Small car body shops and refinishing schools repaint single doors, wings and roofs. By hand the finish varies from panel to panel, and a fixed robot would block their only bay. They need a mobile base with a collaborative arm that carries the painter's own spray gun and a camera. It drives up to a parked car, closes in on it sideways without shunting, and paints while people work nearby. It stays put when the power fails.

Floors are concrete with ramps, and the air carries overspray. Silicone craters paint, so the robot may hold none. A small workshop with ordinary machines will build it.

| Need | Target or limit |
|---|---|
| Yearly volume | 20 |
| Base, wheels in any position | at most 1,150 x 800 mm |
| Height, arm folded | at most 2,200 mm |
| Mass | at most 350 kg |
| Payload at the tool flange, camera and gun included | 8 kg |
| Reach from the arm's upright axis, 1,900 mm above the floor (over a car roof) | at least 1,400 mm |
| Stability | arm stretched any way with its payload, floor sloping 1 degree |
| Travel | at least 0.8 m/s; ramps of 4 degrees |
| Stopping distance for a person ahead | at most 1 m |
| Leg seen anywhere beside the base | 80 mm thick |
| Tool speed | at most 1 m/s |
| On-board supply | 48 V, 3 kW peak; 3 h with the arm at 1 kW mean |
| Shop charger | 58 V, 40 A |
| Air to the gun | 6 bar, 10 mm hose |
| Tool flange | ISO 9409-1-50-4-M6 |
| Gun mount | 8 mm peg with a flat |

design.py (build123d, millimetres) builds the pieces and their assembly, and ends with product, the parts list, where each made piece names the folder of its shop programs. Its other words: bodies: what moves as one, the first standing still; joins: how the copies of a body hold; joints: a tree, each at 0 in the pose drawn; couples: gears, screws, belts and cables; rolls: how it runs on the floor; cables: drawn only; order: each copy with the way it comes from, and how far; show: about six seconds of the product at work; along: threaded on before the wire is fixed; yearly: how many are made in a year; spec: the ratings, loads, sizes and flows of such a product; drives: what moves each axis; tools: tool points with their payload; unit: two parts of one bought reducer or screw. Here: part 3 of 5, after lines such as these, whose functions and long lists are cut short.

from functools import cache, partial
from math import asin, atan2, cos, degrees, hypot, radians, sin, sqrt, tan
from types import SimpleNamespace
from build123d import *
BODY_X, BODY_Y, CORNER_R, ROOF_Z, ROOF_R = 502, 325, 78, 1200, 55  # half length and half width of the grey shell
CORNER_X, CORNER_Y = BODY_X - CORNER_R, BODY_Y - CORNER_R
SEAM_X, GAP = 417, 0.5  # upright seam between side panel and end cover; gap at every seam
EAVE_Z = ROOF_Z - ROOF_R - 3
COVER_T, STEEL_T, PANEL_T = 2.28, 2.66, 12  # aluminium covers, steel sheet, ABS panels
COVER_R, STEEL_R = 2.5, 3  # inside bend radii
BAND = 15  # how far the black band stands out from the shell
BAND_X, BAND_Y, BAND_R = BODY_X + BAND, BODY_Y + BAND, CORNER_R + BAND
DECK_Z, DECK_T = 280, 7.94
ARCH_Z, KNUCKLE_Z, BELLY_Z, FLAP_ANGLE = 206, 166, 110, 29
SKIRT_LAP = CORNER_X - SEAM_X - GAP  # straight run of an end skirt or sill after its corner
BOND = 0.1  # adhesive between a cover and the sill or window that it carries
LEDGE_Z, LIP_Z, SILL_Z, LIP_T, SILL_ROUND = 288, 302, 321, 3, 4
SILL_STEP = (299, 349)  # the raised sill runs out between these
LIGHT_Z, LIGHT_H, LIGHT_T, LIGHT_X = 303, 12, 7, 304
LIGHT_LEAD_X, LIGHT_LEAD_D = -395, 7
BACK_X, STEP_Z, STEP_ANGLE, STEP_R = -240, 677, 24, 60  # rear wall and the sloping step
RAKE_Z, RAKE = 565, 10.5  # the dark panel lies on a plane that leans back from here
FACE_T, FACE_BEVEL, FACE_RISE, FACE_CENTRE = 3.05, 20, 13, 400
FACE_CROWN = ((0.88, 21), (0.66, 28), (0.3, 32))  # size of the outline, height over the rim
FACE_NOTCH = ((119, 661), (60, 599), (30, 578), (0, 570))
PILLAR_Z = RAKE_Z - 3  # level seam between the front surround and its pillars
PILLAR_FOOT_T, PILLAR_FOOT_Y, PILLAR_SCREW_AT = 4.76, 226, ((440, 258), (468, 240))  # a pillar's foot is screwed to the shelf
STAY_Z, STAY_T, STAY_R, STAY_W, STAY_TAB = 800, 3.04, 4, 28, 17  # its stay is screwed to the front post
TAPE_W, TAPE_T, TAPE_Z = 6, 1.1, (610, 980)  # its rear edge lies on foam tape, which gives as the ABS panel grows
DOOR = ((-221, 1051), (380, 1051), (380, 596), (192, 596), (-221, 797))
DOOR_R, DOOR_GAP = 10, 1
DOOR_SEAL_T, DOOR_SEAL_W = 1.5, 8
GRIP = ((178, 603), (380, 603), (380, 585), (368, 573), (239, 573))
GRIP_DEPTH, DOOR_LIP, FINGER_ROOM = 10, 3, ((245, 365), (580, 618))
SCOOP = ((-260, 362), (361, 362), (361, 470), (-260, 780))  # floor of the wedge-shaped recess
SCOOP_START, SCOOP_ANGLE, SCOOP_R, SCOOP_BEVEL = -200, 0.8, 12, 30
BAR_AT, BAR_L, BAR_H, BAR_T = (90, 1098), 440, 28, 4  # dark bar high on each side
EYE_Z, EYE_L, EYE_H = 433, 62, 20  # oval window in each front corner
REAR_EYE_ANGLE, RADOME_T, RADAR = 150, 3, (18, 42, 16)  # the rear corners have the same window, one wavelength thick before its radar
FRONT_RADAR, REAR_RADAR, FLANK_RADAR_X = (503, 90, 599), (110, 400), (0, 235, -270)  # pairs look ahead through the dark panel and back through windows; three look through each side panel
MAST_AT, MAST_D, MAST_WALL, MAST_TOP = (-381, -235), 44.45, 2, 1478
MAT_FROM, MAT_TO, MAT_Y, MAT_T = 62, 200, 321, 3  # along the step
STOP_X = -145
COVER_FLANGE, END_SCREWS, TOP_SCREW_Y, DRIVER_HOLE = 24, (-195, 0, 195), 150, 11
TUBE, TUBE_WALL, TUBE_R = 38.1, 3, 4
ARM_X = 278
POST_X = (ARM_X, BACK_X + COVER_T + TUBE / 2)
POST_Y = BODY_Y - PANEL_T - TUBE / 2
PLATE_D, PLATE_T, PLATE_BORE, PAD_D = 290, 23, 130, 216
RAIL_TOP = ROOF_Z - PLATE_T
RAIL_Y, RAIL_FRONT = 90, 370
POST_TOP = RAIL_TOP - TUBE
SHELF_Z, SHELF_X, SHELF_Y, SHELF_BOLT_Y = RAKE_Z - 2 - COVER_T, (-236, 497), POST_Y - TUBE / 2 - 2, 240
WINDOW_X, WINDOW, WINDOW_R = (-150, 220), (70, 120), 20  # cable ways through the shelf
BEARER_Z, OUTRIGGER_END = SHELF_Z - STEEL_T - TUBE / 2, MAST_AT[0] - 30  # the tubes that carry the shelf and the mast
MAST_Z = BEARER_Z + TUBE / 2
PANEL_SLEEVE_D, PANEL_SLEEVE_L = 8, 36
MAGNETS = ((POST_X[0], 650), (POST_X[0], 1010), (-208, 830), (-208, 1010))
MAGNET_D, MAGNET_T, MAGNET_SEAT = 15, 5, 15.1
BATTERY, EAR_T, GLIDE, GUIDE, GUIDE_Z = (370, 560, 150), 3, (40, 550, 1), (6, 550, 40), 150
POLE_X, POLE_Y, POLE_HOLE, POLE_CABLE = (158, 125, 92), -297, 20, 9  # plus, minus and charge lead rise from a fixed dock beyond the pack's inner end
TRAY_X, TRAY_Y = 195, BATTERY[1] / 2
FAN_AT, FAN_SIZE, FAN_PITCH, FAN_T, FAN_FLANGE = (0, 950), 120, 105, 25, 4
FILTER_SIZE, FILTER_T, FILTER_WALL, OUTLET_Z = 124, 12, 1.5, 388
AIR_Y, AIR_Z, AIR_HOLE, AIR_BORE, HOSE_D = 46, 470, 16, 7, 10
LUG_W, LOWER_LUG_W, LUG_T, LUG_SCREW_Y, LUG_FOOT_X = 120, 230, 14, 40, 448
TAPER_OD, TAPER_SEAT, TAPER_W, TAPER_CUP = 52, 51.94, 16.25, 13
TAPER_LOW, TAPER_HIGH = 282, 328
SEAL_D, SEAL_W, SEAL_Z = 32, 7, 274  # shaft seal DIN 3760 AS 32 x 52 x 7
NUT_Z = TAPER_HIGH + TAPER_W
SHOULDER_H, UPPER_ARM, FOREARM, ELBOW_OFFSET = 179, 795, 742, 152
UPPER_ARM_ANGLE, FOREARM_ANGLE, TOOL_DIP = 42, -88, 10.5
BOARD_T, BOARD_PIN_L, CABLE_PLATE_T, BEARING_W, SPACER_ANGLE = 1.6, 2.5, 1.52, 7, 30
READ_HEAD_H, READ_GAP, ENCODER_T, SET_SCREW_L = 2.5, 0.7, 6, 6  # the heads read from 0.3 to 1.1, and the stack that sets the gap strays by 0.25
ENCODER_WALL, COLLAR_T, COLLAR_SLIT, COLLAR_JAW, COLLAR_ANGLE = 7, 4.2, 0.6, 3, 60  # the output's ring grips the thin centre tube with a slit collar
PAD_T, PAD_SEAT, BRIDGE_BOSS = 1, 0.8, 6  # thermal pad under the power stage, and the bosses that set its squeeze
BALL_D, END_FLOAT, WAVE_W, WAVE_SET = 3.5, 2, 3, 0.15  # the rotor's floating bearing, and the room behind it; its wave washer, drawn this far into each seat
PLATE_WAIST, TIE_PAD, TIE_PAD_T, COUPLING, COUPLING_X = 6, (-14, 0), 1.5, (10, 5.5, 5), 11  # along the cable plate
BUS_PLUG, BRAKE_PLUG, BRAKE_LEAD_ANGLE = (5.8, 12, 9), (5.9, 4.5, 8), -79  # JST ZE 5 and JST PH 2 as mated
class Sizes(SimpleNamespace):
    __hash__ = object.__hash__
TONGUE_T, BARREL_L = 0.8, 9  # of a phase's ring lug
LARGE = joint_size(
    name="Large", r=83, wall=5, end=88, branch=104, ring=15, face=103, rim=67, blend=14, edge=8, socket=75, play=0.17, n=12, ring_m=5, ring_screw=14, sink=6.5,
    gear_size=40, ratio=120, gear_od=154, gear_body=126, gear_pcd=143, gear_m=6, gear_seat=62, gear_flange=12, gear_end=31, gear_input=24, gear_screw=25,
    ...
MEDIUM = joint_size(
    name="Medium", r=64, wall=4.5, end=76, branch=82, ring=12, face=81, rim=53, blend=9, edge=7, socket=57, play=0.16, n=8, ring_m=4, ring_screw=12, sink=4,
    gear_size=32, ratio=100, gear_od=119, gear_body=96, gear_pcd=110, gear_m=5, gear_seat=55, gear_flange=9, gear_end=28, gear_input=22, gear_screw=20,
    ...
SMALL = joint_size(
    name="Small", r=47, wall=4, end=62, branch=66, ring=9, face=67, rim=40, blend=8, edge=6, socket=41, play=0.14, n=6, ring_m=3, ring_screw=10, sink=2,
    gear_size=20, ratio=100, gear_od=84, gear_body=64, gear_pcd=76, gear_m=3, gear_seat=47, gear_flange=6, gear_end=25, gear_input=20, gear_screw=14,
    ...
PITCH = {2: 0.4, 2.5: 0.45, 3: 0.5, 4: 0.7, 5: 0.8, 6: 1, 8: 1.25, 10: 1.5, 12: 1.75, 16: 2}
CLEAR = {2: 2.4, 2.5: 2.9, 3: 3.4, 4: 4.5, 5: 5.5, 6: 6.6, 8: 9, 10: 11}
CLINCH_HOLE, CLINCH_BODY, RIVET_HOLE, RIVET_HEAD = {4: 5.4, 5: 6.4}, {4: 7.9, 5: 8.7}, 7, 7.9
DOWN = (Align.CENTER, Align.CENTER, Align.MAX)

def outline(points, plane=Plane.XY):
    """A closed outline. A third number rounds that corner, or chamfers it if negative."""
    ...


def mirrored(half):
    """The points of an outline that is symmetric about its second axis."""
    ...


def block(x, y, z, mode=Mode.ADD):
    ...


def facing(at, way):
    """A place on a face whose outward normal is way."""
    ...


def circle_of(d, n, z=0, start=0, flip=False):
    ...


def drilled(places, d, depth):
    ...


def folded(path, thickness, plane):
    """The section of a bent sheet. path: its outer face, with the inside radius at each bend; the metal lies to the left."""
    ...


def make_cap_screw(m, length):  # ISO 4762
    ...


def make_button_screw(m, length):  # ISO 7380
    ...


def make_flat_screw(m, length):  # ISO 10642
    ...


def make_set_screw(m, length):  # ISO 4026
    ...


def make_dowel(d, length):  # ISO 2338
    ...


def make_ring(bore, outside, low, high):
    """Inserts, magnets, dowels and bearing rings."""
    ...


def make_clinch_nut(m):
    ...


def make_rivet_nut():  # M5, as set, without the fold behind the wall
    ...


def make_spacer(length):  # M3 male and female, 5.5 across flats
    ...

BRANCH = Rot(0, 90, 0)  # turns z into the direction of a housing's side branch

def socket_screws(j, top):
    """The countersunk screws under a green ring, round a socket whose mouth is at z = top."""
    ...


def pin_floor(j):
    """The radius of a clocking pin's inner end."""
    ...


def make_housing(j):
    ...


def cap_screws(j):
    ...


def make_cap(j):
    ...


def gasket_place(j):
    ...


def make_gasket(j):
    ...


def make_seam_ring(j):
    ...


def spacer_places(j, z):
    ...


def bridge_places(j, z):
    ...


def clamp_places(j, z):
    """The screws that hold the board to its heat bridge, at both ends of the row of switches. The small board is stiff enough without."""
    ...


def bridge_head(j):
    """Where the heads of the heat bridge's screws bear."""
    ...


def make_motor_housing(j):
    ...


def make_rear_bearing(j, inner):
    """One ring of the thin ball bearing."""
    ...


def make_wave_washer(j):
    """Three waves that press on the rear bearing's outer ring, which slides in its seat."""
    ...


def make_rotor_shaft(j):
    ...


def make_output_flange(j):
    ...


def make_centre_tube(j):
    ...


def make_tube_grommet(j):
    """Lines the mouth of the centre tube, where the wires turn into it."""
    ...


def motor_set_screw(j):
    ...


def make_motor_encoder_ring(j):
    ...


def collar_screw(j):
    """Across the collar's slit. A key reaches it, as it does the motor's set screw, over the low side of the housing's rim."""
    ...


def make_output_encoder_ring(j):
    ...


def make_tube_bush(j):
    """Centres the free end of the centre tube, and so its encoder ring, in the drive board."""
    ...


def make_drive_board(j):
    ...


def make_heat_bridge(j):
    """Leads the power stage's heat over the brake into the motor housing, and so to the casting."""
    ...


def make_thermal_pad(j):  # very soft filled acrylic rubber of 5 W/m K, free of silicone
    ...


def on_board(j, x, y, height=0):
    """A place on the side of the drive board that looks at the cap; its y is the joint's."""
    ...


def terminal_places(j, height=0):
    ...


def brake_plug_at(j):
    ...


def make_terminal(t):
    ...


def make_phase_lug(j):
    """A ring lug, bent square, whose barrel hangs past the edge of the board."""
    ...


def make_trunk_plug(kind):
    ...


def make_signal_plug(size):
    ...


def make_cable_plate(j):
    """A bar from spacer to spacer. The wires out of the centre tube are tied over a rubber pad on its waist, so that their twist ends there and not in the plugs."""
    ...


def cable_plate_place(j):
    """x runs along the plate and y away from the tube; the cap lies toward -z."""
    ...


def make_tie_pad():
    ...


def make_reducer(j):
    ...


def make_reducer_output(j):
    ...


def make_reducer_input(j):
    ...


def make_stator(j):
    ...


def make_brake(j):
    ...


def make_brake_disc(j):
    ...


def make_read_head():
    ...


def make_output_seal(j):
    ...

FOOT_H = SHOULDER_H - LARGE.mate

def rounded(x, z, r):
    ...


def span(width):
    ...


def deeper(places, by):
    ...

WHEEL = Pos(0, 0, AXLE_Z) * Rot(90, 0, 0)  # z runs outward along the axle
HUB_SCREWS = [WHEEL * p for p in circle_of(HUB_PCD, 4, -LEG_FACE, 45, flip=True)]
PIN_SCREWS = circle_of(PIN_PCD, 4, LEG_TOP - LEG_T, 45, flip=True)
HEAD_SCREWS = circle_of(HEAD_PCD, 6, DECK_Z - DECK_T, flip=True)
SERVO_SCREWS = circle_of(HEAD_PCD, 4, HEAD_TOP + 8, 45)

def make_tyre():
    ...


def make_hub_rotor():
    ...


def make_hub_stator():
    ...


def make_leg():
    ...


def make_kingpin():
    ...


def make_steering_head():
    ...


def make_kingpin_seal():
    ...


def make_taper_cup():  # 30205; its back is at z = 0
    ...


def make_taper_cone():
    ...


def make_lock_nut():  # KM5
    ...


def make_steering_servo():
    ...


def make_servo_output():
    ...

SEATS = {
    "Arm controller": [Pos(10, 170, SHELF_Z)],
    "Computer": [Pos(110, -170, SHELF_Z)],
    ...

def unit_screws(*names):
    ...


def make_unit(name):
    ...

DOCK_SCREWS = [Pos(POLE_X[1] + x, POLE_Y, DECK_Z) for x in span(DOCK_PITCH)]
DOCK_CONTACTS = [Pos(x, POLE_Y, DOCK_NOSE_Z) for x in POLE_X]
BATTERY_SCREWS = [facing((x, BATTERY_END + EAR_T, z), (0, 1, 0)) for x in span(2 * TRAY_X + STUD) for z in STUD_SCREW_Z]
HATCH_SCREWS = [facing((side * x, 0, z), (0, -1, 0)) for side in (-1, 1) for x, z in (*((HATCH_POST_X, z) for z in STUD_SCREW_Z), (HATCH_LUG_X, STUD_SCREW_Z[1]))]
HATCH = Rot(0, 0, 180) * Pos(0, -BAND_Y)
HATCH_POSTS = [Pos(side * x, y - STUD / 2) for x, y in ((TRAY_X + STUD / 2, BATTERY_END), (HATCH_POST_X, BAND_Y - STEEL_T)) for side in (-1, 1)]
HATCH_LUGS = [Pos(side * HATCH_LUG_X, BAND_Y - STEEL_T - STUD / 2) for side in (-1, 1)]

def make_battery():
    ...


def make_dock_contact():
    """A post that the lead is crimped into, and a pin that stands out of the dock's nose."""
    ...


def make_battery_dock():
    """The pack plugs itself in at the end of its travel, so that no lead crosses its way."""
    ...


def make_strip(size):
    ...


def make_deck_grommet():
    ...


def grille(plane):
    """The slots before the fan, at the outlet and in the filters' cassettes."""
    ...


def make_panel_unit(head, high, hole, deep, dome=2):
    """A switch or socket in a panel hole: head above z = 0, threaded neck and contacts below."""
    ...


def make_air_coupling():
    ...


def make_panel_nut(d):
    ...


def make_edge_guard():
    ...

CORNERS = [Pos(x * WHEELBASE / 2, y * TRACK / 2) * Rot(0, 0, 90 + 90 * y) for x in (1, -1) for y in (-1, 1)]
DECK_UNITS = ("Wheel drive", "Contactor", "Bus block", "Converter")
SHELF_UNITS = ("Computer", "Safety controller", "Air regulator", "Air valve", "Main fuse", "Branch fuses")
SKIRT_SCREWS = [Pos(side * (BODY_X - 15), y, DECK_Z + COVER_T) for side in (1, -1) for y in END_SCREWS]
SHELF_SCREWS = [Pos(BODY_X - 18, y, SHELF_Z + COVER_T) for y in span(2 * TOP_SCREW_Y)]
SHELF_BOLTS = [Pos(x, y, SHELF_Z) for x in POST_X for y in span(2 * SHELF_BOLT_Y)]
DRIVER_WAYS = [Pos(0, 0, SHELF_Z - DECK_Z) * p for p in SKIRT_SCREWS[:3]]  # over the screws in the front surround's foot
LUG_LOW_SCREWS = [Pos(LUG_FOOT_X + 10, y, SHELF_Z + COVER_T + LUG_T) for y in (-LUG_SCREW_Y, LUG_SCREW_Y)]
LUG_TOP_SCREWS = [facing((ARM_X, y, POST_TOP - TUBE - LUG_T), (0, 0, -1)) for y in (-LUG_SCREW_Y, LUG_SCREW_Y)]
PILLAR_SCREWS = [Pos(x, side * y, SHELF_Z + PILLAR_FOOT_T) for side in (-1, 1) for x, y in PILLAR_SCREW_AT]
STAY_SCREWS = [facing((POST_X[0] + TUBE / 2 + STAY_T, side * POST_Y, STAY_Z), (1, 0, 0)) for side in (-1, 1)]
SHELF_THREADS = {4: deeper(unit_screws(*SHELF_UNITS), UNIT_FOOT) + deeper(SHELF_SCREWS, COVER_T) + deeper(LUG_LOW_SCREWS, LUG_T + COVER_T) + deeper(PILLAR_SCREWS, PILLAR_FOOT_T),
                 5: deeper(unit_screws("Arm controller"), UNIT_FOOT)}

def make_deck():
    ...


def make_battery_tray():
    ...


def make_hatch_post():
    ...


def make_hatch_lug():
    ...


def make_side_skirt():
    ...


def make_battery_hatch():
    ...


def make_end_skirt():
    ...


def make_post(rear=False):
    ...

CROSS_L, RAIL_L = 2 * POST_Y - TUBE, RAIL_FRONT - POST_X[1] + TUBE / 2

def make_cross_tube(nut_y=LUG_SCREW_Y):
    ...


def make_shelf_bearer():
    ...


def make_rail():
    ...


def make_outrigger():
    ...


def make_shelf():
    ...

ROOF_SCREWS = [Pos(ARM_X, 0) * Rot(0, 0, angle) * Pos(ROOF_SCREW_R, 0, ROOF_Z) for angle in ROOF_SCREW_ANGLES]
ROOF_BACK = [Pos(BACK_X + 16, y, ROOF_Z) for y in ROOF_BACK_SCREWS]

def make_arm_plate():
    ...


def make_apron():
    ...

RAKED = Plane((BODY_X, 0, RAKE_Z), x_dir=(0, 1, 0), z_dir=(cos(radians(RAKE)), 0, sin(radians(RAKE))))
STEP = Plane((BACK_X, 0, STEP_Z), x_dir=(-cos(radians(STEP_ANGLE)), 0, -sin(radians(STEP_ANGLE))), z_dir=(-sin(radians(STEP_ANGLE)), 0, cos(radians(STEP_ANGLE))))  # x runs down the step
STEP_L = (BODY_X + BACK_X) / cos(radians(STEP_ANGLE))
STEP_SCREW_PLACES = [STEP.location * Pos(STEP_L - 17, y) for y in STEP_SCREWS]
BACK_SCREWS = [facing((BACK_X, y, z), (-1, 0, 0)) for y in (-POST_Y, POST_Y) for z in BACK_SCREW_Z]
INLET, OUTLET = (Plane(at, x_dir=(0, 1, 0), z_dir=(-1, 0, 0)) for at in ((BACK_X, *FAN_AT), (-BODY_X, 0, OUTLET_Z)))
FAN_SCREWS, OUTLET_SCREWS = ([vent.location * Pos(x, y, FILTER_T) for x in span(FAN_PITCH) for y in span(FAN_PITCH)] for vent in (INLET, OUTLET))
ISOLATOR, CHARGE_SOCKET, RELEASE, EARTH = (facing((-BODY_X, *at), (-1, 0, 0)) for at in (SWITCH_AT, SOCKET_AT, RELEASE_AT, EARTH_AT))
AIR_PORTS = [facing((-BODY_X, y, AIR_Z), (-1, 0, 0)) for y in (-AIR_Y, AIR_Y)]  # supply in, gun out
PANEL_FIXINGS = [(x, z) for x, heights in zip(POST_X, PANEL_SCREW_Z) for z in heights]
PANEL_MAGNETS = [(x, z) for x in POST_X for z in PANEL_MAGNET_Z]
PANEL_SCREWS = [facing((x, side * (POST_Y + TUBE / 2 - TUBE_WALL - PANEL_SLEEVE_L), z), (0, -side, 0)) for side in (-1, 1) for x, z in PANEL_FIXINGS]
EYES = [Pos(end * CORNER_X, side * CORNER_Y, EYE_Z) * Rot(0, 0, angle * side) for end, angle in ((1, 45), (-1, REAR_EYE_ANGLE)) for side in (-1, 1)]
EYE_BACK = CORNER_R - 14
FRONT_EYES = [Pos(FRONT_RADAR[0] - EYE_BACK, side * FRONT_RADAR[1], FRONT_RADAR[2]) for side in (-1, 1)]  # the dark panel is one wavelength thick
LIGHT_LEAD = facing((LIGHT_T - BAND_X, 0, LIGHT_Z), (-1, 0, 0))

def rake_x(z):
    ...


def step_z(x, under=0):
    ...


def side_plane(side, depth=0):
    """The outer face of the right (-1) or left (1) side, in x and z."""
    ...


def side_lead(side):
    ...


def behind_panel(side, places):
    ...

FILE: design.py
def sheet_from(path, plane, length, keep):
    """A rolled cover: its outer face follows path (with its radii) for length, is trimmed to keep, and is thickened inward."""
    with BuildLine(plane) as line:
        FilletPolyline([p[:2] for p in path], radius=max(p[2] for p in path if len(p) > 2))
    faces = [f for e in line.edges() if (kept := Face.extrude(e, plane.z_dir * length) & keep) for f in kept.faces()]
    inward = lambda f: -COVER_T if f.normal_at().dot(f.center() - Vector(0, 0, RAKE_Z)) > 0 else COVER_T
    return [Solid.thicken(f, inward(f)) for f in faces]


def side_prism(points):
    return Solid.extrude(outline(points, Plane.XZ.offset(BAND_Y)).face(), (0, 2 * BAND_Y, 0))


def end_cover_path(side):
    return [(side * (SEAM_X + GAP), -BODY_Y), (side * BODY_X, -BODY_Y, CORNER_R), (side * BODY_X, BODY_Y, CORNER_R), (side * (SEAM_X + GAP), BODY_Y)]


FLANGE_Y, BEND_ZONE = CORNER_Y - 30, COVER_R + COVER_T


def cover_flange(path):
    """A flange on the flat middle of an end cover, with a relief beside it."""
    x, z = path[1][:2]
    toward = 1 if z < EYE_Z else -1
    block((x - 6, x + 6), span(2 * FLANGE_Y + 6), (z - toward * 8, z + toward * (BEND_ZONE + 2)), Mode.SUBTRACT)
    extrude(folded(path, COVER_T, Plane.XZ), FLANGE_Y, both=True)


def eye_opening(eye):
    with BuildPart(mode=Mode.PRIVATE) as opening:
        for out in (EYE_BACK, CORNER_R + 1):  # it widens outward, square to the sheet
            with BuildSketch(eye * Plane.YZ.offset(out).location):
                SlotOverall(EYE_L * out / sqrt((CORNER_R - COVER_T) ** 2 - EYE_L**2 / 4), EYE_H)
        loft()
    return opening.part


def make_front_surround():
    with BuildPart() as cover:
        low, top = DECK_Z + GAP, SHELF_Z + COVER_T
        keep = side_prism([(SEAM_X, low), (BODY_X + 1, low), (BODY_X + 1, PILLAR_Z), (SEAM_X, PILLAR_Z)])
        add(sheet_from(end_cover_path(1), Plane.XY.offset(DECK_Z), ROOF_Z, keep))
        cover_flange([(BODY_X - COVER_FLANGE, DECK_Z), (BODY_X, DECK_Z, COVER_R), (BODY_X, DECK_Z + 20)])
        cover_flange([(BODY_X, top - 20), (BODY_X, top, COVER_R), (LUG_FOOT_X, top)])
        drilled(SKIRT_SCREWS[:3] + SHELF_SCREWS + deeper(LUG_LOW_SCREWS, LUG_T), CLEAR[4], COVER_T)
        drilled(DRIVER_WAYS, DRIVER_HOLE, COVER_T)
        add([eye_opening(eye) for eye in EYES[:2]], mode=Mode.SUBTRACT)
    return cover.part


def rake_z(x):
    return RAKE_Z + (BODY_X - GAP - x) / tan(radians(RAKE))


def make_pillar(side):
    """The curved wedge between side panel and dark panel."""
    with BuildPart() as pillar:
        low, tip, nose = PILLAR_Z + GAP, rake_z(SEAM_X + 3), BODY_X - 1
        keep = side_prism([(SEAM_X, low), (nose, low), (nose, rake_z(nose)), (SEAM_X + 3, tip), (SEAM_X, tip)])
        add(sheet_from([(SEAM_X + GAP, side * BODY_Y), (BODY_X, side * BODY_Y, CORNER_R), (BODY_X, 0)], Plane.XY.offset(DECK_Z), ROOF_Z, keep))
    return pillar.part


def inside_pillar():
    with Locations((CORNER_X, CORNER_Y)):
        Circle(CORNER_R - COVER_T, mode=Mode.INTERSECT)


def make_pillar_foot():
    """Welded into a pillar's lower end, whose whole curve it backs. Turned over, it fits the right side."""
    with BuildPart() as foot:
        with BuildSketch():
            add(outline([(CORNER_X + 3, PILLAR_FOOT_Y, 6), (BODY_X, PILLAR_FOOT_Y), (BODY_X, BODY_Y), (CORNER_X + 3, BODY_Y)]))
            inside_pillar()
        extrude(amount=PILLAR_FOOT_T / 2, both=True)
        drilled([Pos(x, y, PILLAR_FOOT_T / 2) for x, y in PILLAR_SCREW_AT], CLEAR[5], PILLAR_FOOT_T)  # wide for their M4, so that the seam can be set
    return foot.part


def make_pillar_stay():
    """Welded in at half height, it takes a knock on the pillar to the front post. Its screw is at z = 0; turned over, it fits the right side."""
    post, root, nose = POST_X[0] + TUBE / 2, CORNER_X + 3, rake_x(STAY_Z + STAY_TAB) - 4
    inner, outer = (POST_Y + y for y in span(STAY_W))
    with BuildPart() as stay:
        with BuildSketch(Plane.XY.offset(-STAY_TAB)):
            add(outline([(root - 20, inner), (nose, inner, 10), (nose, BODY_Y), (root, BODY_Y), (root, outer, 3), (root - 20, outer)]))
            inside_pillar()
        extrude(amount=STAY_T)
        extrude(folded([(post, 10), (post, -STAY_TAB, STAY_R), (root - 20, -STAY_TAB)], STAY_T, Plane.XZ.offset(-POST_Y)), STAY_W / 2, both=True)
        drilled([facing((post + STAY_T, POST_Y, 0), (1, 0, 0))], CLEAR[6], STAY_T)  # wide for its M5
    return stay.part


def make_rear_surround():
    with BuildPart() as cover:
        low, under = DECK_Z + GAP, COVER_T + GAP
        keep = side_prism([(-SEAM_X, low), (-SEAM_X, step_z(-SEAM_X, under)), (-BODY_X - 1, step_z(-BODY_X - 1, under)), (-BODY_X - 1, low)])
        add(sheet_from(end_cover_path(-1), Plane.XY.offset(DECK_Z), ROOF_Z, keep))
        cover_flange([(-BODY_X, DECK_Z + 20), (-BODY_X, DECK_Z, COVER_R), (COVER_FLANGE - BODY_X, DECK_Z)])
        top, tip = step_z(-BODY_X, COVER_T), COVER_FLANGE - BODY_X
        cover_flange([(tip, step_z(tip, COVER_T)), (-BODY_X, top, COVER_R), (-BODY_X, top - 20)])
        drilled(SKIRT_SCREWS[3:], CLEAR[4], COVER_T)
        drilled(deeper(STEP_SCREW_PLACES, COVER_T), CLINCH_HOLE[4], COVER_T)
        drilled([LIGHT_LEAD], 6, BAND)
        drilled([ISOLATOR, RELEASE], 22.4, COVER_T)
        drilled([CHARGE_SOCKET], 32.4, COVER_T)
        drilled([*AIR_PORTS, EARTH], AIR_HOLE + 0.4, COVER_T)
        drilled([facing((p.position.X, p.position.Y, step_z(p.position.X, COVER_T)), STEP.z_dir) for p in SKIRT_SCREWS[3:]], DRIVER_HOLE, COVER_T)  # over the screws in its foot
        extrude(grille(OUTLET), -COVER_T, mode=Mode.SUBTRACT)
        drilled(deeper(OUTLET_SCREWS, FILTER_T), CLEAR[4], COVER_T)
        add([eye_opening(eye) for eye in EYES[2:]], mode=Mode.SUBTRACT)
        with BuildSketch(Plane.YZ.offset(-BODY_X)):
            with Locations(*[(side * REAR_RADAR[0], REAR_RADAR[1]) for side in (-1, 1)]):
                SlotOverall(EYE_L, EYE_H)
        extrude(amount=COVER_T, mode=Mode.SUBTRACT)
    return cover.part


def mast_hole(plane, play):
    """The mast's way through a layer of the step."""
    along = (BACK_X - MAST_AT[0]) / cos(radians(STEP_ANGLE)) - (plane.origin - STEP.origin).dot(STEP.z_dir) * tan(radians(STEP_ANGLE))
    with BuildSketch(plane) as hole:
        with Locations((along, -MAST_AT[1])):
            SlotOverall(MAST_D / cos(radians(STEP_ANGLE)) + 2 * play + 2, MAST_D + 2 * play)
    return hole.sketch

def make_rear_cover():
    with BuildPart() as cover:
        top, eave, wide = ROOF_Z - COVER_T, EAVE_Z - GAP, BODY_Y - COVER_T - GAP
        extrude(folded([(BACK_X, top - BEND_ZONE - 2), (BACK_X, STEP_Z, STEP_R), (-BODY_X, step_z(-BODY_X))], COVER_T, Plane.XZ), BODY_Y, both=True)
        extrude(outline(mirrored([(BODY_Y + 1, DECK_Z), (BODY_Y + 1, eave), (wide, eave), (wide, top - GAP, ROOF_R - COVER_T)]), Plane.YZ), BAND_X, both=True, mode=Mode.INTERSECT)
        extrude(outline(rounded((-ROOF_Z, STEP_L - 1), span(2 * BODY_Y + 0.2), CORNER_R + 3), STEP), ROOF_Z, both=True, mode=Mode.INTERSECT)
        extrude(folded([(BACK_X + COVER_FLANGE + 2, top), (BACK_X, top, COVER_R), (BACK_X, top - 20)], COVER_T, Plane.XZ), FLANGE_Y, both=True)
        extrude(mast_hole(STEP.offset(-COVER_T / 2), 1), COVER_T, both=True, mode=Mode.SUBTRACT)
        drilled(BACK_SCREWS, CLEAR[5], COVER_T)
        drilled(deeper(FAN_SCREWS, FILTER_T) + STEP_SCREW_PLACES, CLEAR[4], COVER_T)
        drilled(deeper(ROOF_BACK, COVER_T), CLINCH_HOLE[4], COVER_T)
        extrude(grille(INLET), -COVER_T, mode=Mode.SUBTRACT)
    return cover.part


def make_step_mat():
    with BuildPart() as mat:
        extrude(outline(rounded((MAT_FROM, MAT_TO), span(2 * MAT_Y), 10), STEP), MAT_T)
        extrude(mast_hole(STEP.offset(MAT_T / 2), 0.5), MAT_T, both=True, mode=Mode.SUBTRACT)
    return mat.part


def make_roof():
    with BuildPart() as roof:
        keep = side_prism([(BACK_X, EAVE_Z), (rake_x(EAVE_Z) - GAP, EAVE_Z), (rake_x(ROOF_Z + 1) - GAP, ROOF_Z + 1), (BACK_X, ROOF_Z + 1)])
        add(sheet_from([(-BODY_Y, EAVE_Z), (-BODY_Y, ROOF_Z, ROOF_R), (BODY_Y, ROOF_Z, ROOF_R), (BODY_Y, EAVE_Z)], Plane.YZ.offset(BACK_X), 2 * BODY_X, keep))
        drilled([Pos(ARM_X, 0, ROOF_Z)], PAD_D + 1, COVER_T)
        block((ARM_X + 80, BODY_X), span(80), (RAIL_TOP, ROOF_Z), Mode.SUBTRACT)
        drilled(ROOF_SCREWS + ROOF_BACK, CLEAR[4], COVER_T)
        drilled([Pos(STOP_X, 0, ROOF_Z)], 22.4, COVER_T)
    return roof.part


def scoop_floor(side):
    """The floor of the side recess: it sinks toward the front. Its normal points outward."""
    a = radians(SCOOP_ANGLE)
    return Plane((0, side * (BODY_Y + SCOOP_START * tan(a)), 0), x_dir=(cos(a), -side * sin(a), 0), z_dir=(sin(a), side * cos(a), 0))


def scoop_outline(side):
    return outline([(x, -side * z, SCOOP_R) for x, z in SCOOP], scoop_floor(side))


def grip_outline(side):
    return outline([(*p, 4) for p in GRIP], side_plane(side))


def bar_seat(side):
    with BuildSketch(side_plane(side)) as seat:
        with Locations(BAR_AT):
            SlotOverall(BAR_L + 0.4, BAR_H + 0.4)
    return seat.sketch


def pillar_seat(side):
    return outline([(SEAM_X, DECK_Z), (CORNER_X + 1, DECK_Z), (CORNER_X + 1, ROOF_Z), (SEAM_X, ROOF_Z)], side_plane(side))


def make_side_panel(side):
    with BuildPart() as panel:
        inward, low, top, back = (0, -side, 0), DECK_Z + GAP, EAVE_Z - GAP, BACK_X + COVER_T + 0.2
        tongue = [(SEAM_X, PILLAR_Z + 5), (CORNER_X, PILLAR_Z + 45), (CORNER_X, rake_z(CORNER_X))]  # it backs the pillar's edge
        edge = [(-SEAM_X, low), (SEAM_X, low), *tongue, (rake_x(top) - GAP, top), (back, top), (back, step_z(back, COVER_T + 0.2), STEP_R + COVER_T + 0.2), (-SEAM_X, step_z(-SEAM_X, COVER_T + 0.2))]
        extrude(outline(edge, side_plane(side)), PANEL_T, dir=inward)
        extrude(outline([(*p, DOOR_R) for p in DOOR], side_plane(side)), PANEL_T, dir=inward, mode=Mode.SUBTRACT)
        extrude(grip_outline(side), GRIP_DEPTH, dir=inward, mode=Mode.SUBTRACT)
        extrude(pillar_seat(side), COVER_T + TAPE_T, dir=inward, mode=Mode.SUBTRACT)
        drilled([side_lead(side)], LIGHT_LEAD_D, BAND + PANEL_T)
        extrude(bar_seat(side), BAR_T - 1, dir=inward, mode=Mode.SUBTRACT)
        extrude(scoop_outline(side), 9, taper=SCOOP_BEVEL - 90, mode=Mode.SUBTRACT)
        drilled(behind_panel(side, PANEL_FIXINGS), 6, 8.5)
        drilled(behind_panel(side, PANEL_MAGNETS), MAGNET_SEAT, MAGNET_T)
    return panel.part


def make_door(side):
    with BuildPart() as door:
        with BuildSketch(side_plane(side)):
            add(outline([(*p, DOOR_R) for p in DOOR]))
            offset(amount=-DOOR_GAP)
        extrude(amount=PANEL_T, dir=(0, -side, 0))
        drilled(behind_panel(side, MAGNETS), MAGNET_SEAT, MAGNET_T)
        extrude(outline(rounded(*FINGER_ROOM, 8), side_plane(side, DOOR_LIP)), PANEL_T, dir=(0, -side, 0), mode=Mode.SUBTRACT)
    return door.part


def make_door_seal():
    """Foam tape round a door's edge, but for the grip; drawn free."""
    with BuildPart() as seal:
        with BuildSketch(Plane.XZ):
            edge = outline([(*p, DOOR_R) for p in DOOR])
            add(offset(edge, DOOR_SEAL_T - DOOR_GAP, mode=Mode.PRIVATE))
            add(offset(edge, -DOOR_GAP, mode=Mode.PRIVATE), mode=Mode.SUBTRACT)
            add(outline(rounded((GRIP[0][0] - 20, SEAM_X), (RAKE_Z, GRIP[0][1] + 1), 0)), mode=Mode.SUBTRACT)
        extrude(amount=DOOR_SEAL_W / 2, both=True)
    return seal.part


def make_side_bar():
    with BuildPart() as bar:
        with BuildSketch():
            SlotOverall(BAR_L, BAR_H)
        extrude(amount=BAR_T)
        drilled([Pos(x, 0, BAR_T) for x in span(BAR_L - BAR_H - 6)], BAR_H - 8, 1)
    return bar.part


def make_corner_window():
    with BuildPart() as window:
        with BuildSketch(Plane.YZ.offset(EYE_BACK)):
            SlotOverall(EYE_L - 1, EYE_H - 1)
        extrude(amount=20)
        Cylinder(CORNER_R, 2 * EYE_H, mode=Mode.INTERSECT)
        with BuildPart(mode=Mode.PRIVATE) as flange:
            block((EYE_BACK, CORNER_R), span(EYE_L + 10), span(EYE_H + 10))
            Cylinder(CORNER_R - COVER_T - 0.15, 2 * EYE_H, mode=Mode.INTERSECT)
        add(flange.part)
        with BuildPart(mode=Mode.PRIVATE) as room:  # before the radar's aerials
            block((EYE_BACK, CORNER_R), span(RADAR[1] - 6), span(RADAR[2] - 4))
            Cylinder(CORNER_R - RADOME_T, 2 * EYE_H, mode=Mode.INTERSECT)
        add(room.part, mode=Mode.SUBTRACT)
    return window.part


def make_rear_window():
    """Two wavelengths thick."""
    with BuildPart() as window:
        with BuildSketch(Plane.YZ.offset(EYE_BACK)):
            SlotOverall(EYE_L - 1, EYE_H - 1)
        extrude(amount=2 * RADOME_T)
        block((EYE_BACK, EYE_BACK + 2 * RADOME_T - COVER_T - BOND), span(EYE_L + 10), span(EYE_H + 10))
    return window.part


def face_outline(inset, size, height):
    """The dark panel's outline in its own plane: the shell's cut through the rake, drawn in by inset and scaled by size."""
    # Its top corners keep the radius of the rolled roof, and its lower edge is straight like the surround's fold
    lean = sin(radians(RAKE))
    wide, top, low, r = BODY_Y - inset, (ROOF_Z - RAKE_Z) / cos(radians(RAKE)) - inset, inset - 2, ROOF_R - inset
    flank = lambda v, slant: (CORNER_Y + sqrt(CORNER_R**2 - (CORNER_R - v * lean) ** 2) - inset / cos(radians(slant)) + 1, v)
    with BuildSketch() as shape:
        with BuildLine():
            sweep = Spline((CORNER_Y + 13 - 0.7 * inset, low), flank(70, 22), flank(200, 8), (wide, CORNER_R / lean), tangents=((0.58, 1), (0, 1)))
            Line(sweep @ 1, (wide, top - r))
            RadiusArc((wide, top - r), (wide - r, top), -r)
            mirror(about=Plane.YZ)
            Line((wide - r, top), (r - wide, top))
            Line(sweep @ 0, (-(sweep @ 0).X, low))
        make_face()
    return Pos(0, 0, height) * scale(shape.sketch, size, about=(0, FACE_CENTRE, 0), mode=Mode.PRIVATE)


@cache
def face_body(wall=0, below=0):
    """The dark panel as a solid, or the room inside a wall; below runs the bevel on under the rim."""
    slope = FACE_BEVEL / FACE_RISE
    rim, drop = wall * sqrt(1 + slope**2), 0.97 * wall
    crease = face_outline(FACE_BEVEL + rim - slope * drop, 1, FACE_RISE - drop)
    with BuildPart() as face:
        loft([face_outline(rim - slope * below, 1, -below), crease], ruled=True)
        loft([crease, *(face_outline(FACE_BEVEL + rim - slope * drop, size, height - wall) for size, height in FACE_CROWN)])
    return face.part


def face_notch():
    with BuildSketch() as notch:
        with BuildLine():
            curve = Spline(mirrored(FACE_NOTCH))
            Line(curve @ 1, curve @ 0)
        make_face()
    return notch.sketch


def make_front_panel():
    with BuildPart() as panel:
        add(face_body())
        add(face_body(FACE_T, 1), mode=Mode.SUBTRACT)
        extrude(face_notch(), 50, both=True, mode=Mode.SUBTRACT)
    return panel.part


def panel_lug(back, low, width, screws, m, eyes=()):
    """A lug that is bonded into the dark panel and screwed to the frame."""
    with BuildPart() as lug:
        block((back, BODY_X + 10), span(width), (low, low + LUG_T))
        for eye in eyes:  # a cradle for each radar that looks ahead
            seat = FRONT_RADAR[2] - RADAR[2] / 2
            with Locations((FRONT_RADAR[0] - RADAR[0] / 2, eye.position.Y, seat + 2)):
                Box(RADAR[0] + 5, RADAR[1] + 5, seat + 2 - low, align=DOWN)
                Box(RADAR[0] + 0.6, RADAR[1] + 0.6, 2, align=DOWN, mode=Mode.SUBTRACT)
        with BuildPart(mode=Mode.PRIVATE) as room:
            add(RAKED.location * face_body(FACE_T, 1))
            extrude(outline(rounded(span(2 * LUG_W), (-100, 700), 1), RAKED.offset(-0.5)), -200)
        add(room.part, mode=Mode.INTERSECT)
        drilled(screws, CLEAR[m], LUG_T)
    return lug.part


def make_lower_lug():
    return panel_lug(LUG_FOOT_X, SHELF_Z + COVER_T, LOWER_LUG_W, LUG_LOW_SCREWS, 4, FRONT_EYES)


def make_upper_lug():
    return panel_lug(ARM_X - 14, POST_TOP - TUBE - LUG_T, LUG_W, LUG_TOP_SCREWS, 5)


def end_band(side, inner, outer, low):
    """A strip that runs round one end of the body, inner to outer off the shell."""
    x, y = side * (BODY_X + outer), BODY_Y + outer
    path = [(side * (CORNER_X - SKIRT_LAP), -side * y), (x, -side * y, CORNER_R + inner), (x, side * y, CORNER_R + inner), (side * (CORNER_X - SKIRT_LAP), side * y)]
    return folded(path, outer - inner, Plane.XY.offset(low))


def outer_top_edges(part, z):
    return part.edges().filter_by_position(Axis.Z, z, z).filter_by(lambda e: max(abs(e.center().X) - BAND_X, abs(e.center().Y) - BAND_Y) > -0.01 or (e.geom_type == GeomType.CIRCLE and e.radius > BAND_R - 0.01))


def make_front_sill():
    with BuildPart() as sill:
        extrude(end_band(1, BOND, BAND, DECK_Z), LEDGE_Z - DECK_Z)
        fillet(outer_top_edges(sill, LEDGE_Z), SILL_ROUND)
        extrude(end_band(1, BOND, BOND + LIP_T, LEDGE_Z), LIP_Z - LEDGE_Z)
    return sill.part


def make_rear_sill():
    with BuildPart() as sill:
        extrude(end_band(-1, BOND, BAND, DECK_Z), SILL_Z - DECK_Z)
        fillet(outer_top_edges(sill, SILL_Z), SILL_ROUND)
        extrude(end_band(-1, BAND - LIGHT_T, BAND + 1, LIGHT_Z - LIGHT_H / 2), LIGHT_H, mode=Mode.SUBTRACT)
        drilled([LIGHT_LEAD], 6, BAND)
    return sill.part


SILL_X = CORNER_X - SKIRT_LAP - GAP


def sill_outline(side, low=LEDGE_Z, depth=-BAND):
    """A side sill, whose top falls to low at the front."""
    foot = SILL_STEP[0] + (SILL_STEP[1] - SILL_STEP[0]) * (SILL_Z - low) / (SILL_Z - LEDGE_Z)
    return outline([(-SILL_X, DECK_Z), (SILL_X, DECK_Z), (SILL_X, low), (foot, low, 14), (SILL_STEP[0], SILL_Z, 14), (-SILL_X, SILL_Z)], side_plane(side, depth))


def make_side_sill(side):
    with BuildPart() as sill:
        face, inward = side_plane(side, -BAND), (0, -side, 0)
        extrude(sill_outline(side), BAND - BOND, dir=inward)
        fillet(sill.faces().sort_by(Axis.Y)[-(side > 0)].edges().filter_by(lambda e: e.center().Z > DECK_Z + 1 and abs(e.center().X) < SILL_X - 1), SILL_ROUND)
        extrude(sill_outline(side, LIP_Z, -BOND - LIP_T), LIP_T, dir=inward)
        extrude(outline(rounded((-BODY_X, LIGHT_X), (LIGHT_Z - LIGHT_H / 2, LIGHT_Z + LIGHT_H / 2), 5), face), LIGHT_T, dir=inward, mode=Mode.SUBTRACT)
        drilled([side_lead(side)], LIGHT_LEAD_D, BAND)
    return sill.part


def make_side_light():
    with BuildPart() as strip:
        block((-SILL_X, LIGHT_X - 3), span(LIGHT_T), span(LIGHT_H - 0.2))
    return strip.part


def make_rear_light():
    with BuildPart() as strip:
        r, tip = BAND_R - LIGHT_T, SKIRT_LAP - CORNER_X
        extrude(folded([(tip, BAND_Y), (-BAND_X, BAND_Y, r), (-BAND_X, -BAND_Y, r), (tip, -BAND_Y)], LIGHT_T, Plane.XY.offset(LIGHT_Z)), LIGHT_H / 2 - 0.1, both=True)
    return strip.part


# ================================================================ where everything stands
X, Y, Z = Vector(1, 0, 0), Vector(0, 1, 0), Vector(0, 0, 1)
HERE = Location()
UPPER, FORE = (X.rotate(Axis.Y, -angle) for angle in (UPPER_ARM_ANGLE, FOREARM_ANGLE))
TOOL = Y.rotate(Axis.X, -TOOL_DIP)


def frame(at, z, x):
    return Location(Plane(at, x_dir=x, z_dir=z))


def arm_axis(name, size, index, at, way, branch, clock, case, output):
    """case: the link that carries the housing; output: the link that the output flange is screwed to."""
    return Sizes(name=name, size=size, index=index, at=at, way=way, branch=branch, case=frame(at, way, branch), output=frame(at, way, clock),
                 bodies={"case": case, "rotor": f"{name} rotor", "output": output, "tube": output})


WRIST_STEP = SMALL.mate + SMALL.branch
J1 = arm_axis("J1", LARGE, 0, Vector(ARM_X, 0, ROOF_Z + SHOULDER_H), -Z, Y, X, "shoulder", "base")
J2 = arm_axis("J2", LARGE, 1, J1.at + Y * (LARGE.branch + LARGE.mate), -Y, UPPER, -Z, "upper arm", "shoulder")
J3 = arm_axis("J3", MEDIUM, 0, J2.at + UPPER * UPPER_ARM, -Y, -UPPER, FORE, "upper arm", "forearm")
J4 = arm_axis("J4", SMALL, 0, J3.at - Y * ELBOW_OFFSET + FORE * FOREARM, Y, -FORE, X, "forearm", "wrist 1")
J5 = arm_axis("J5", SMALL, 1, J4.at + Y * WRIST_STEP, X, -Y, TOOL, "wrist 1", "wrist 2")
J6 = arm_axis("J6", SMALL, 2, J5.at + X * WRIST_STEP, TOOL, -X, -X, "wrist 2", "head")
AXES, SIZES = (J1, J2, J3, J4, J5, J6), (LARGE, MEDIUM, SMALL)
ARM_SEAT = Pos(ARM_X, 0, ROOF_Z)
ELBOW = frame(J3.at + J3.way * MEDIUM.mate, -J3.way, FORE)
HEAD_AT = J6.output
FLIP = Rot(180, 0, 0)


def link_root(axis):
    return frame(axis.at + axis.branch * axis.size.branch, axis.branch, axis.way)


# Each socket: its size, the place of its mouth (z out of it), and its link
SOCKETS = {"foot": (LARGE, ARM_SEAT * Pos(0, 0, FOOT_H), "base"), **{a.name: (a.size, link_root(a), a.bodies["case"]) for a in AXES},
           "elbow": (MEDIUM, ELBOW, "forearm"), "tool": (SMALL, HEAD_AT * Pos(0, 0, SMALL.mate) * FLIP, "head")}


def sockets_of(j):
    return [name for name, socket in SOCKETS.items() if socket[0] is j]


def ring_screws(j):
    return [SOCKETS[name][1] * p * make_flat_screw(j.ring_m, j.ring_screw) for name in sockets_of(j) for p in socket_screws(j, 0)]


def clocking_pins(j):
    return [SOCKETS[name][1] * Pos(pin_floor(j), 0, -j.ring / 2) * BRANCH * make_dowel(j.ring_m, j.pin_l) for name in sockets_of(j)]


def seam_rings(j, *names):
    return [SOCKETS[name][1] * Pos(0, 0, -j.ring) * make_seam_ring(j) for name in names]


def holes(places, m, depth, male=False, pitch=None):
    return [{"male": male, "d": m, "pitch": pitch or PITCH[m], "from": tuple(p.position), "to": tuple((p * Pos(0, 0, -depth)).position)} for p in places]


def made(folder, material, finish, **more):
    return {"folder": folder, "material": material, "finish": finish, **more}


def bought(name, material, finish, grams, **more):
    return {"bought": name, "material": material, "finish": finish, "grams": round(grams, 1), **more}


def standard(name):
    return {"bought": name}


ALUMINIUM, SHEET, CASTING, STEEL = "aluminium 6061-T6", "aluminium 5052-H32", "aluminium A356", "mild steel S235"
WHITE, GREEN, GREY, DARK, BLACK, TAUPE, BARE = "#f4f4f0 paint", "#45d04a plastic", "#86898a paint", "#2b2b2b paint", "#1c1c1c paint", "#bdb8b2 paint", "aluminium"


@cache
def joint_parts(j):
    """What one joint holds: what it rides on, what makes it, its places."""
    size, steel, t = j.name.lower(), "alloy steel", j.terminal
    # The reducers are closed units as arm makers order them, with the gear set of a catalogue size; the catalogue's own cases (170, 142 and 90 across) don't fit these housings
    # Each has two input bearings, which take the wave generator's thrust and carry the front of the rotor shaft; the thin bearing behind the motor steadies its rear, and floats on a wave washer
    # Motors have catalogue diameters, with the stack and the 48 V winding to order; the thin hollow brakes are to order too
    gear = f"strain wave reducer, hollow unit {j.gear_size}, high torque, slim flange {j.gear_od}, {j.ratio} to 1, with two input bearings and crossed roller bearing for {j.tilt} N m of tilt"
    motor = f"frameless torque motor {j.stator_d} x {j.stack}, 48 V, {j.motor}"
    bearing = f"thin section ball bearing {j.journal} x {j.bearing_od} x {BEARING_W}, sealed"
    brake = f"spring-applied hollow brake {j.brake} N m, 48 V, {j.brake_d} x {j.brake_t}"
    brake_grams, brake_screw = 0.0036 * j.brake_d**2 * j.brake_t, j.brake_t + 5

    def screws(rides, m, length, places):
        return rides, partial(make_cap_screw, m, length), places, standard(f"ISO4762 M{m}x{length}")

    def one(rides, make, entry):
        return rides, make, [HERE], entry

    def encoder(rides, make, bore, kind, threads):
        return one(rides, partial(make, j), bought(f"magnetic encoder ring, bore {bore}, {kind}", "steel", "black", bore, threads=threads))

    def trunk_plug(kind, side):
        entry = bought(f"keyed power connector {kind.name}, right-angle board header with its cable plug, {kind.rating}", "nylon and brass", "yellow plastic", kind.grams)
        return "case", partial(make_trunk_plug, kind), [on_board(j, side * j.plug_at[0], j.plug_at[1])], entry

    return {
        "housing": one("case", partial(make_housing, j), made(f"{size}_housing", CASTING, WHITE)),
        "cap": one("case", partial(make_cap, j), made(f"{size}_cap", "ASA", GREEN)),
        "cap gasket": ("case", partial(make_gasket, j), [gasket_place(j)], made(f"{size}_cap_gasket", "foam", GREEN)),
        "cap screw": screws("case", j.cap_m, j.cap_screw, cap_screws(j)),
        "motor housing": one("case", partial(make_motor_housing, j), made(f"{size}_motor_housing", ALUMINIUM, BARE)),
        "stator": one("case", partial(make_stator, j), bought(motor, "laminated steel, potted copper", "copper", 720 * j.motor_kg)),
        "rotor": one("rotor", partial(make_ring, j.rotor_bore, j.gap_d, j.stack_end, j.stack_top), bought(motor, "steel ring with neodymium magnets", "nickel", 280 * j.motor_kg)),
        "rotor shaft": one("rotor", partial(make_rotor_shaft, j), made(f"{size}_rotor_shaft", "alloy steel 42CrMo4", "blackened steel")),
        "rotor screw": screws("rotor", j.in_m, j.in_screw, circle_of(j.in_pcd, 4, j.stack_end, 45, flip=True)),
        "bearing outer ring": one("case", partial(make_rear_bearing, j, False), bought(bearing, "bearing steel", "steel", 0.55 * j.journal)),
        "bearing inner ring": one("rotor", partial(make_rear_bearing, j, True), bought(bearing, "bearing steel", "steel", 0.35 * j.journal)),
        "wave washer": one("case", partial(make_wave_washer, j), bought(f"wave spring washer for a bearing of {j.bearing_od}, {j.wave_t} thick, free height 3.5, {2 * j.journal} N at {END_FLOAT}", "spring steel", "blackened steel", 0.07 * j.bearing_od * j.wave_t, flexible=True)),
        "reducer": one("case", partial(make_reducer, j), bought(gear, steel, "grey steel", 720 * j.gear_kg)),
        "reducer output": one("output", partial(make_reducer_output, j), bought(gear, steel, "steel", 220 * j.gear_kg, threads=holes(circle_of(j.out_pcd, j.n, j.output), j.out_m, 2 * j.out_m + 1))),
        "wave generator": one("rotor", partial(make_reducer_input, j), bought(gear, steel, "steel", 60 * j.gear_kg, threads=holes(circle_of(j.in_pcd, 4, j.gear_input, 45, flip=True), j.in_m, j.gear_end - j.gear_input - 0.3))),
        "reducer screw": screws("case", j.gear_m, j.gear_screw, circle_of(j.gear_pcd, j.n, j.gear_seat + j.gear_flange, 180 / j.n)),
        "output seal": one("case", partial(make_output_seal, j), bought(f"axial lip seal {j.gear_od + 1}", "rubber NBR", "black rubber", 0.06 * j.gear_od)),
        "output flange": one("output", partial(make_output_flange, j), made(f"{size}_output_flange", "aluminium 7075-T6", BARE)),
        "output screw": screws("output", j.out_m, j.out_screw, circle_of(j.out_pcd, j.n, j.mate + j.ring - j.sink)),
        "centre tube": one("output", partial(make_centre_tube, j), made(f"{size}_centre_tube", ALUMINIUM, BARE)),
        "brake": one("case", partial(make_brake, j), bought(brake, "steel", "zinc steel", 0.88 * brake_grams)),
        "brake disc": one("rotor", partial(make_brake_disc, j), bought(brake, "steel with linings", "black", 0.12 * brake_grams)),
        "brake screw": screws("case", j.brake_m, brake_screw, circle_of(j.brake_pcd, 3, j.brake_end, SPACER_ANGLE, flip=True)),
        "motor encoder ring": encoder("rotor", make_motor_encoder_ring, j.encoder_seat, "set screw hub, incremental", holes([motor_set_screw(j) * Pos(0, 0, 1)], 3, SET_SCREW_L + 1)),
        "motor set screw": ("rotor", partial(make_set_screw, 3, SET_SCREW_L), [motor_set_screw(j)], standard(f"ISO4026 M3x{SET_SCREW_L}")),
        "output encoder ring": encoder("tube", make_output_encoder_ring, j.tube_seat, "clamp hub, absolute 19 bit", holes(deeper([collar_screw(j)], COLLAR_JAW + COLLAR_SLIT / 2), 2, 6)),
        "collar screw": screws("tube", 2, 8, [collar_screw(j)]),
        "tube grommet": one("tube", partial(make_tube_grommet, j), bought(f"slit sleeve grommet for a hole of {j.tube_d - 2 * j.tube_wall:.0f}", "TPU", "black rubber", 0.04 * j.tube_d)),
        "read head": ("case", make_read_head, [Pos(j.encoder_seat / 2 + 3.5, 0, j.board), Pos(-j.tube_d / 2 - 4, 0, j.board_back) * FLIP],
                      bought("magnetic encoder read head 3.3 V, surface mount, with a turn counter that keeps its count without power", "epoxy", "black plastic", 0.3)),
        "heat bridge": one("case", partial(make_heat_bridge, j), made(f"{size}_heat_bridge", ALUMINIUM, BARE)),
        "bridge screw": screws("case", j.brake_m, j.bridge_screw, bridge_places(j, bridge_head(j))),
        "thermal pad": ("case", partial(make_thermal_pad, j), [Pos(0, 0, j.bridge - PAD_T)], made(f"{size}_thermal_pad", "rubber", "#8fa3b8 plastic")),
        "phase terminal": ("case", partial(make_terminal, t), terminal_places(j),
                           bought(f"board screw terminal M{t.m}, through-hole, {t.amps} A", "brass", "tin", 0.04 * t.body**2, threads=holes([Pos(0, 0, t.height)], t.m, t.height))),
        "phase lug": ("case", partial(make_phase_lug, j), terminal_places(j, t.height), bought(f"crimp ring lug M{t.m}, bent 90 degrees, for wire {j.lead_d}", "copper", "tin", 0.5 * j.lead_d)),
        "phase screw": screws("case", t.m, 6, terminal_places(j, t.height + TONGUE_T)),
        "tube plug": trunk_plug(j.tube_plug, -1),
        "branch plug": trunk_plug(j.branch_plug, 1),
        "bus plug": ("case", partial(make_signal_plug, BUS_PLUG), [on_board(j, side * j.bus_at[0], j.bus_at[1]) for side in (-1, 1)],
                     bought("keyed connector JST ZE, 5 poles, board header with its latching plug, 2 A", "nylon and brass", "white plastic", 0.7)),
        "brake plug": ("case", partial(make_signal_plug, BRAKE_PLUG), [on_board(j, *brake_plug_at(j))], bought("keyed connector JST PH, 2 poles, board header with its plug, 2 A", "nylon and brass", "white plastic", 0.3)),
        "drive board": ("case", partial(make_drive_board, j), [Pos(0, 0, j.board) * FLIP], made(f"{size}_drive_board", "FR4", "green")),
        "tube bush": one("case", partial(make_tube_bush, j), made(f"{size}_tube_bush", "acetal (POM)", "white plastic")),
        "board spacer": ("case", partial(make_spacer, j.back - j.board), spacer_places(j, j.back), spacer_entry(j.back - j.board)),
        "plate spacer": ("case", partial(make_spacer, j.plate_spacer), spacer_places(j, j.board_back)[1:], spacer_entry(j.plate_spacer)),
        "cable plate": ("case", partial(make_cable_plate, j), [cable_plate_place(j)], made(f"{size}_cable_plate", SHEET, BARE)),
        "tie pad": ("case", make_tie_pad, [cable_plate_place(j)], bought(f"self-adhesive rubber channel for a bar of {PLATE_WAIST}, cut to length", "rubber EPDM", "black rubber", 0.4)),
        "camera coupling": ("case", partial(make_signal_plug, COUPLING), [cable_plate_place(j) * Pos(COUPLING_X, 0) * FLIP],
                            bought("keyed in-line connector, 2 poles at 1.25, plug 4.3 x 3.2, latched in a self-adhesive clip", "nylon and brass", "white plastic", 0.4)),
        **({"board screw": screws("case", 3, 8, clamp_places(j, j.board_back))} if j.clamp_at else {}),
        "plate screw": screws("case", 3, 6, spacer_places(j, j.board_back)[:1] + spacer_places(j, j.cable_plate - CABLE_PLATE_T)[1:]),
    }


def spacer_entry(length):
    return bought(f"male-female hexagon standoff M3 x {length:g} + 6", "brass", "brass", 0.2 * length, threads=holes([HERE], 3, 6, male=True) + holes([Pos(0, 0, length)], 3, 7))


def in_joints(j, part):
    rides, make, places, _ = joint_parts(j)[part]
    return [(a.output if rides == "output" else a.case) * p * make() for a in AXES if a.size is j for p in places]


def at_each(places, shape, base=HERE):
    return [base * p * shape for p in places]


def at_corners(shape, places=(HERE,)):
    return [corner * p * shape for corner in CORNERS for p in places]


def units(name):
    return at_each(SEATS[name], make_unit(name))


TAPERS = [Pos(0, 0, TAPER_LOW + TAPER_W) * FLIP, Pos(0, 0, TAPER_HIGH)]
POSTS = [[Pos(x, side * POST_Y, DECK_Z) * Rot(0, 0, 90 + 90 * side) for side in (-1, 1)] for x in POST_X]
CROSS_TUBES = [frame((x, -CROSS_L / 2, POST_TOP - TUBE / 2), Y, X) for x in POST_X]
BEARERS = [frame((x, -CROSS_L / 2, BEARER_Z), Y, -X) for x in POST_X]
OUTRIGGER = frame((OUTRIGGER_END, MAST_AT[1], BEARER_Z), X, Y)
RAILS = [frame((POST_X[1] - TUBE / 2, y, POST_TOP + TUBE / 2), X, Y) for y in (-RAIL_Y, RAIL_Y)]
END_SKIRTS = [Rot(0, 0, turn) * Pos(0, -BAND_X) for turn in (90, 270)]
INSERTS = deeper(PANEL_SCREWS, PANEL_SLEEVE_L + TUBE_WALL)

SIDE_BARS = [frame((BAR_AT[0], side * (BODY_Y - BAR_T + 1), BAR_AT[1]), Y * side, X) for side in (-1, 1)]
STOP = Pos(STOP_X, 0, ROOF_Z)
MAST = Pos(*MAST_AT, MAST_Z) * Rot(0, 0, 180)
RIVET_NUTS = deeper(BACK_SCREWS, COVER_T) + deeper(LUG_TOP_SCREWS, LUG_T) + deeper(SHELF_BOLTS, STEEL_T) + deeper(STAY_SCREWS, STAY_T)
CLINCH_NUTS = {m: [p * FLIP for p in deeper(places, STEEL_T)] for m, places in SHELF_THREADS.items()}
COVER_NUTS = [p * FLIP for p in deeper(STEP_SCREW_PLACES + ROOF_BACK, 2 * COVER_T)]
FAN_NUTS = [p * FLIP for p in deeper(FAN_SCREWS, FILTER_T + COVER_T + FAN_FLANGE) + deeper(OUTLET_SCREWS, FILTER_T + COVER_T)]
VENTS = [INLET.location, OUTLET.location]
SIDE_LIGHTS = [Pos(0, side * (BAND_Y - LIGHT_T / 2), LIGHT_Z) for side in (-1, 1)]

if __name__ == "__main__":
    assembly = Compound(children=[
        make_deck(),  # Deck-1
        make_battery_tray(),  # Battery tray-1
        Pos(0, -BAND_Y) * make_side_skirt(),  # Side skirt-1
        HATCH * make_battery_hatch(),  # Battery hatch-1
        *at_each(HATCH_POSTS, make_hatch_post()),  # Hatch post
        *at_each(HATCH_LUGS, make_hatch_lug()),  # Hatch lug
        *at_each(HATCH_SCREWS, make_button_screw(6, 12), HATCH),  # Hatch screw
        *[Pos(x, 0, BELLY_Z + STEEL_T) * make_strip(GLIDE) for x in span(BATTERY[0] - 70)],  # Glide strip
        *[Pos(x, 0, GUIDE_Z) * make_strip(GUIDE) for x in span(2 * (TRAY_X - STEEL_T) - GUIDE[0])],  # Guide strip
        make_battery_dock(),  # Battery dock-1
        *at_each(DOCK_CONTACTS, make_dock_contact()),  # Dock contact
        *at_each(DOCK_SCREWS, make_cap_screw(5, 16)),  # Dock screw
        *[Pos(x, POLE_Y, DECK_Z) * make_deck_grommet() for x in POLE_X],  # Deck grommet
        *at_each(END_SKIRTS, make_end_skirt()),  # End skirt
        *at_each(POSTS[0], make_post()),  # Front post
        *at_each(POSTS[1], make_post(rear=True)),  # Rear post
        make_shelf(),  # Shelf-1
        *at_each(CLINCH_NUTS[4], make_clinch_nut(4)),  # Shelf nut
        *at_each(CLINCH_NUTS[5], make_clinch_nut(5)),  # Controller nut
        *[Pos(x, 0, SHELF_Z) * make_edge_guard() for x in WINDOW_X],  # Edge guard
        *at_each(CROSS_TUBES, make_cross_tube()),  # Cross tube
        *at_each(BEARERS, make_shelf_bearer()),  # Shelf bearer
        *at_each(SHELF_BOLTS, make_button_screw(5, 12)),  # Shelf screw
        OUTRIGGER * make_outrigger(),  # Outrigger-1
        *at_each(RIVET_NUTS, make_rivet_nut()),  # Rivet nut
        *at_each(RAILS, make_rail()),  # Top rail
        ARM_SEAT * make_arm_plate(),  # Arm plate-1
        ARM_SEAT * make_apron(),  # Apron-1
        *at_corners(make_steering_head()),  # Steering head
        *at_corners(make_cap_screw(6, 20), HEAD_SCREWS),  # Steering head screw
        *at_corners(make_taper_cup(), TAPERS),  # Kingpin bearing outer ring
        *at_corners(make_taper_cone(), TAPERS),  # Kingpin bearing inner ring
        *at_corners(make_kingpin()),  # Kingpin
        *at_corners(make_kingpin_seal(), [Pos(0, 0, SEAL_Z)]),  # Kingpin seal
        *at_corners(make_flat_screw(6, 16), PIN_SCREWS),  # Kingpin screw
        *at_corners(make_lock_nut(), [Pos(0, 0, NUT_Z)]),  # Kingpin nut
        *at_corners(make_steering_servo()),  # Steering servo
        *at_corners(make_servo_output()),  # Steering servo output
        *at_corners(make_cap_screw(5, 18), SERVO_SCREWS),  # Servo screw
        *at_corners(make_leg()),  # Wheel leg
        *at_corners(make_hub_stator(), [WHEEL]),  # Hub motor stator
        *at_corners(make_hub_rotor(), [WHEEL]),  # Hub motor rim
        *at_corners(make_tyre(), [WHEEL]),  # Tyre
        *at_corners(make_cap_screw(8, 25), HUB_SCREWS),  # Hub screw
        make_battery(),  # Battery-1
        *at_each(BATTERY_SCREWS, make_button_screw(6, 12)),  # Battery screw
        *units("Wheel drive"),  # Wheel drive
        *units("Contactor"),  # Contactor
        *units("Main fuse"),  # Main fuse
        *units("Branch fuses"),  # Branch fuses
        *units("Bus block"),  # Bus block
        *units("Converter"),  # Converter
        *units("Computer"),  # Computer
        *units("Safety controller"),  # Safety controller
        *units("Air regulator"),  # Air regulator
        *units("Air valve"),  # Air valve
        *units("Arm controller"),  # Arm controller
        *at_each(unit_screws(*DECK_UNITS, *SHELF_UNITS), make_cap_screw(4, 10)),  # Unit screw
        *at_each(unit_screws("Arm controller"), make_cap_screw(5, 10)),  # Controller screw
        make_front_surround(),  # Front surround-1
        make_pillar(-1),  # Right pillar-1
        make_pillar(1),  # Left pillar-1
        *[Pos(0, 0, SHELF_Z + PILLAR_FOOT_T / 2) * turn * make_pillar_foot() for turn in (FLIP, HERE)],  # Pillar foot
        *[Pos(0, 0, STAY_Z) * turn * make_pillar_stay() for turn in (FLIP, HERE)],  # Pillar stay
        *[Pos(CORNER_X - TAPE_W / 2, side * (BODY_Y - COVER_T - TAPE_T / 2), TAPE_Z[0]) * make_strip((TAPE_W, TAPE_T, TAPE_Z[1] - TAPE_Z[0])) for side in (-1, 1)],  # Pillar tape
        *at_each(PILLAR_SCREWS, make_button_screw(4, 12)),  # Pillar screw
        *at_each(STAY_SCREWS, make_button_screw(5, 12)),  # Stay screw
        make_rear_surround(),  # Rear surround-1
        *at_each(COVER_NUTS, make_clinch_nut(4)),  # Cover nut
        *at_each(AIR_PORTS, make_air_coupling()),  # Air coupling
        *at_each([*AIR_PORTS, EARTH], make_panel_nut(AIR_HOLE)),  # Coupling nut
        EARTH * make_panel_unit(22, 12, AIR_HOLE, 24),  # Earth terminal-1
        RELEASE * make_panel_unit(30, 12, 22, 45),  # Release button-1
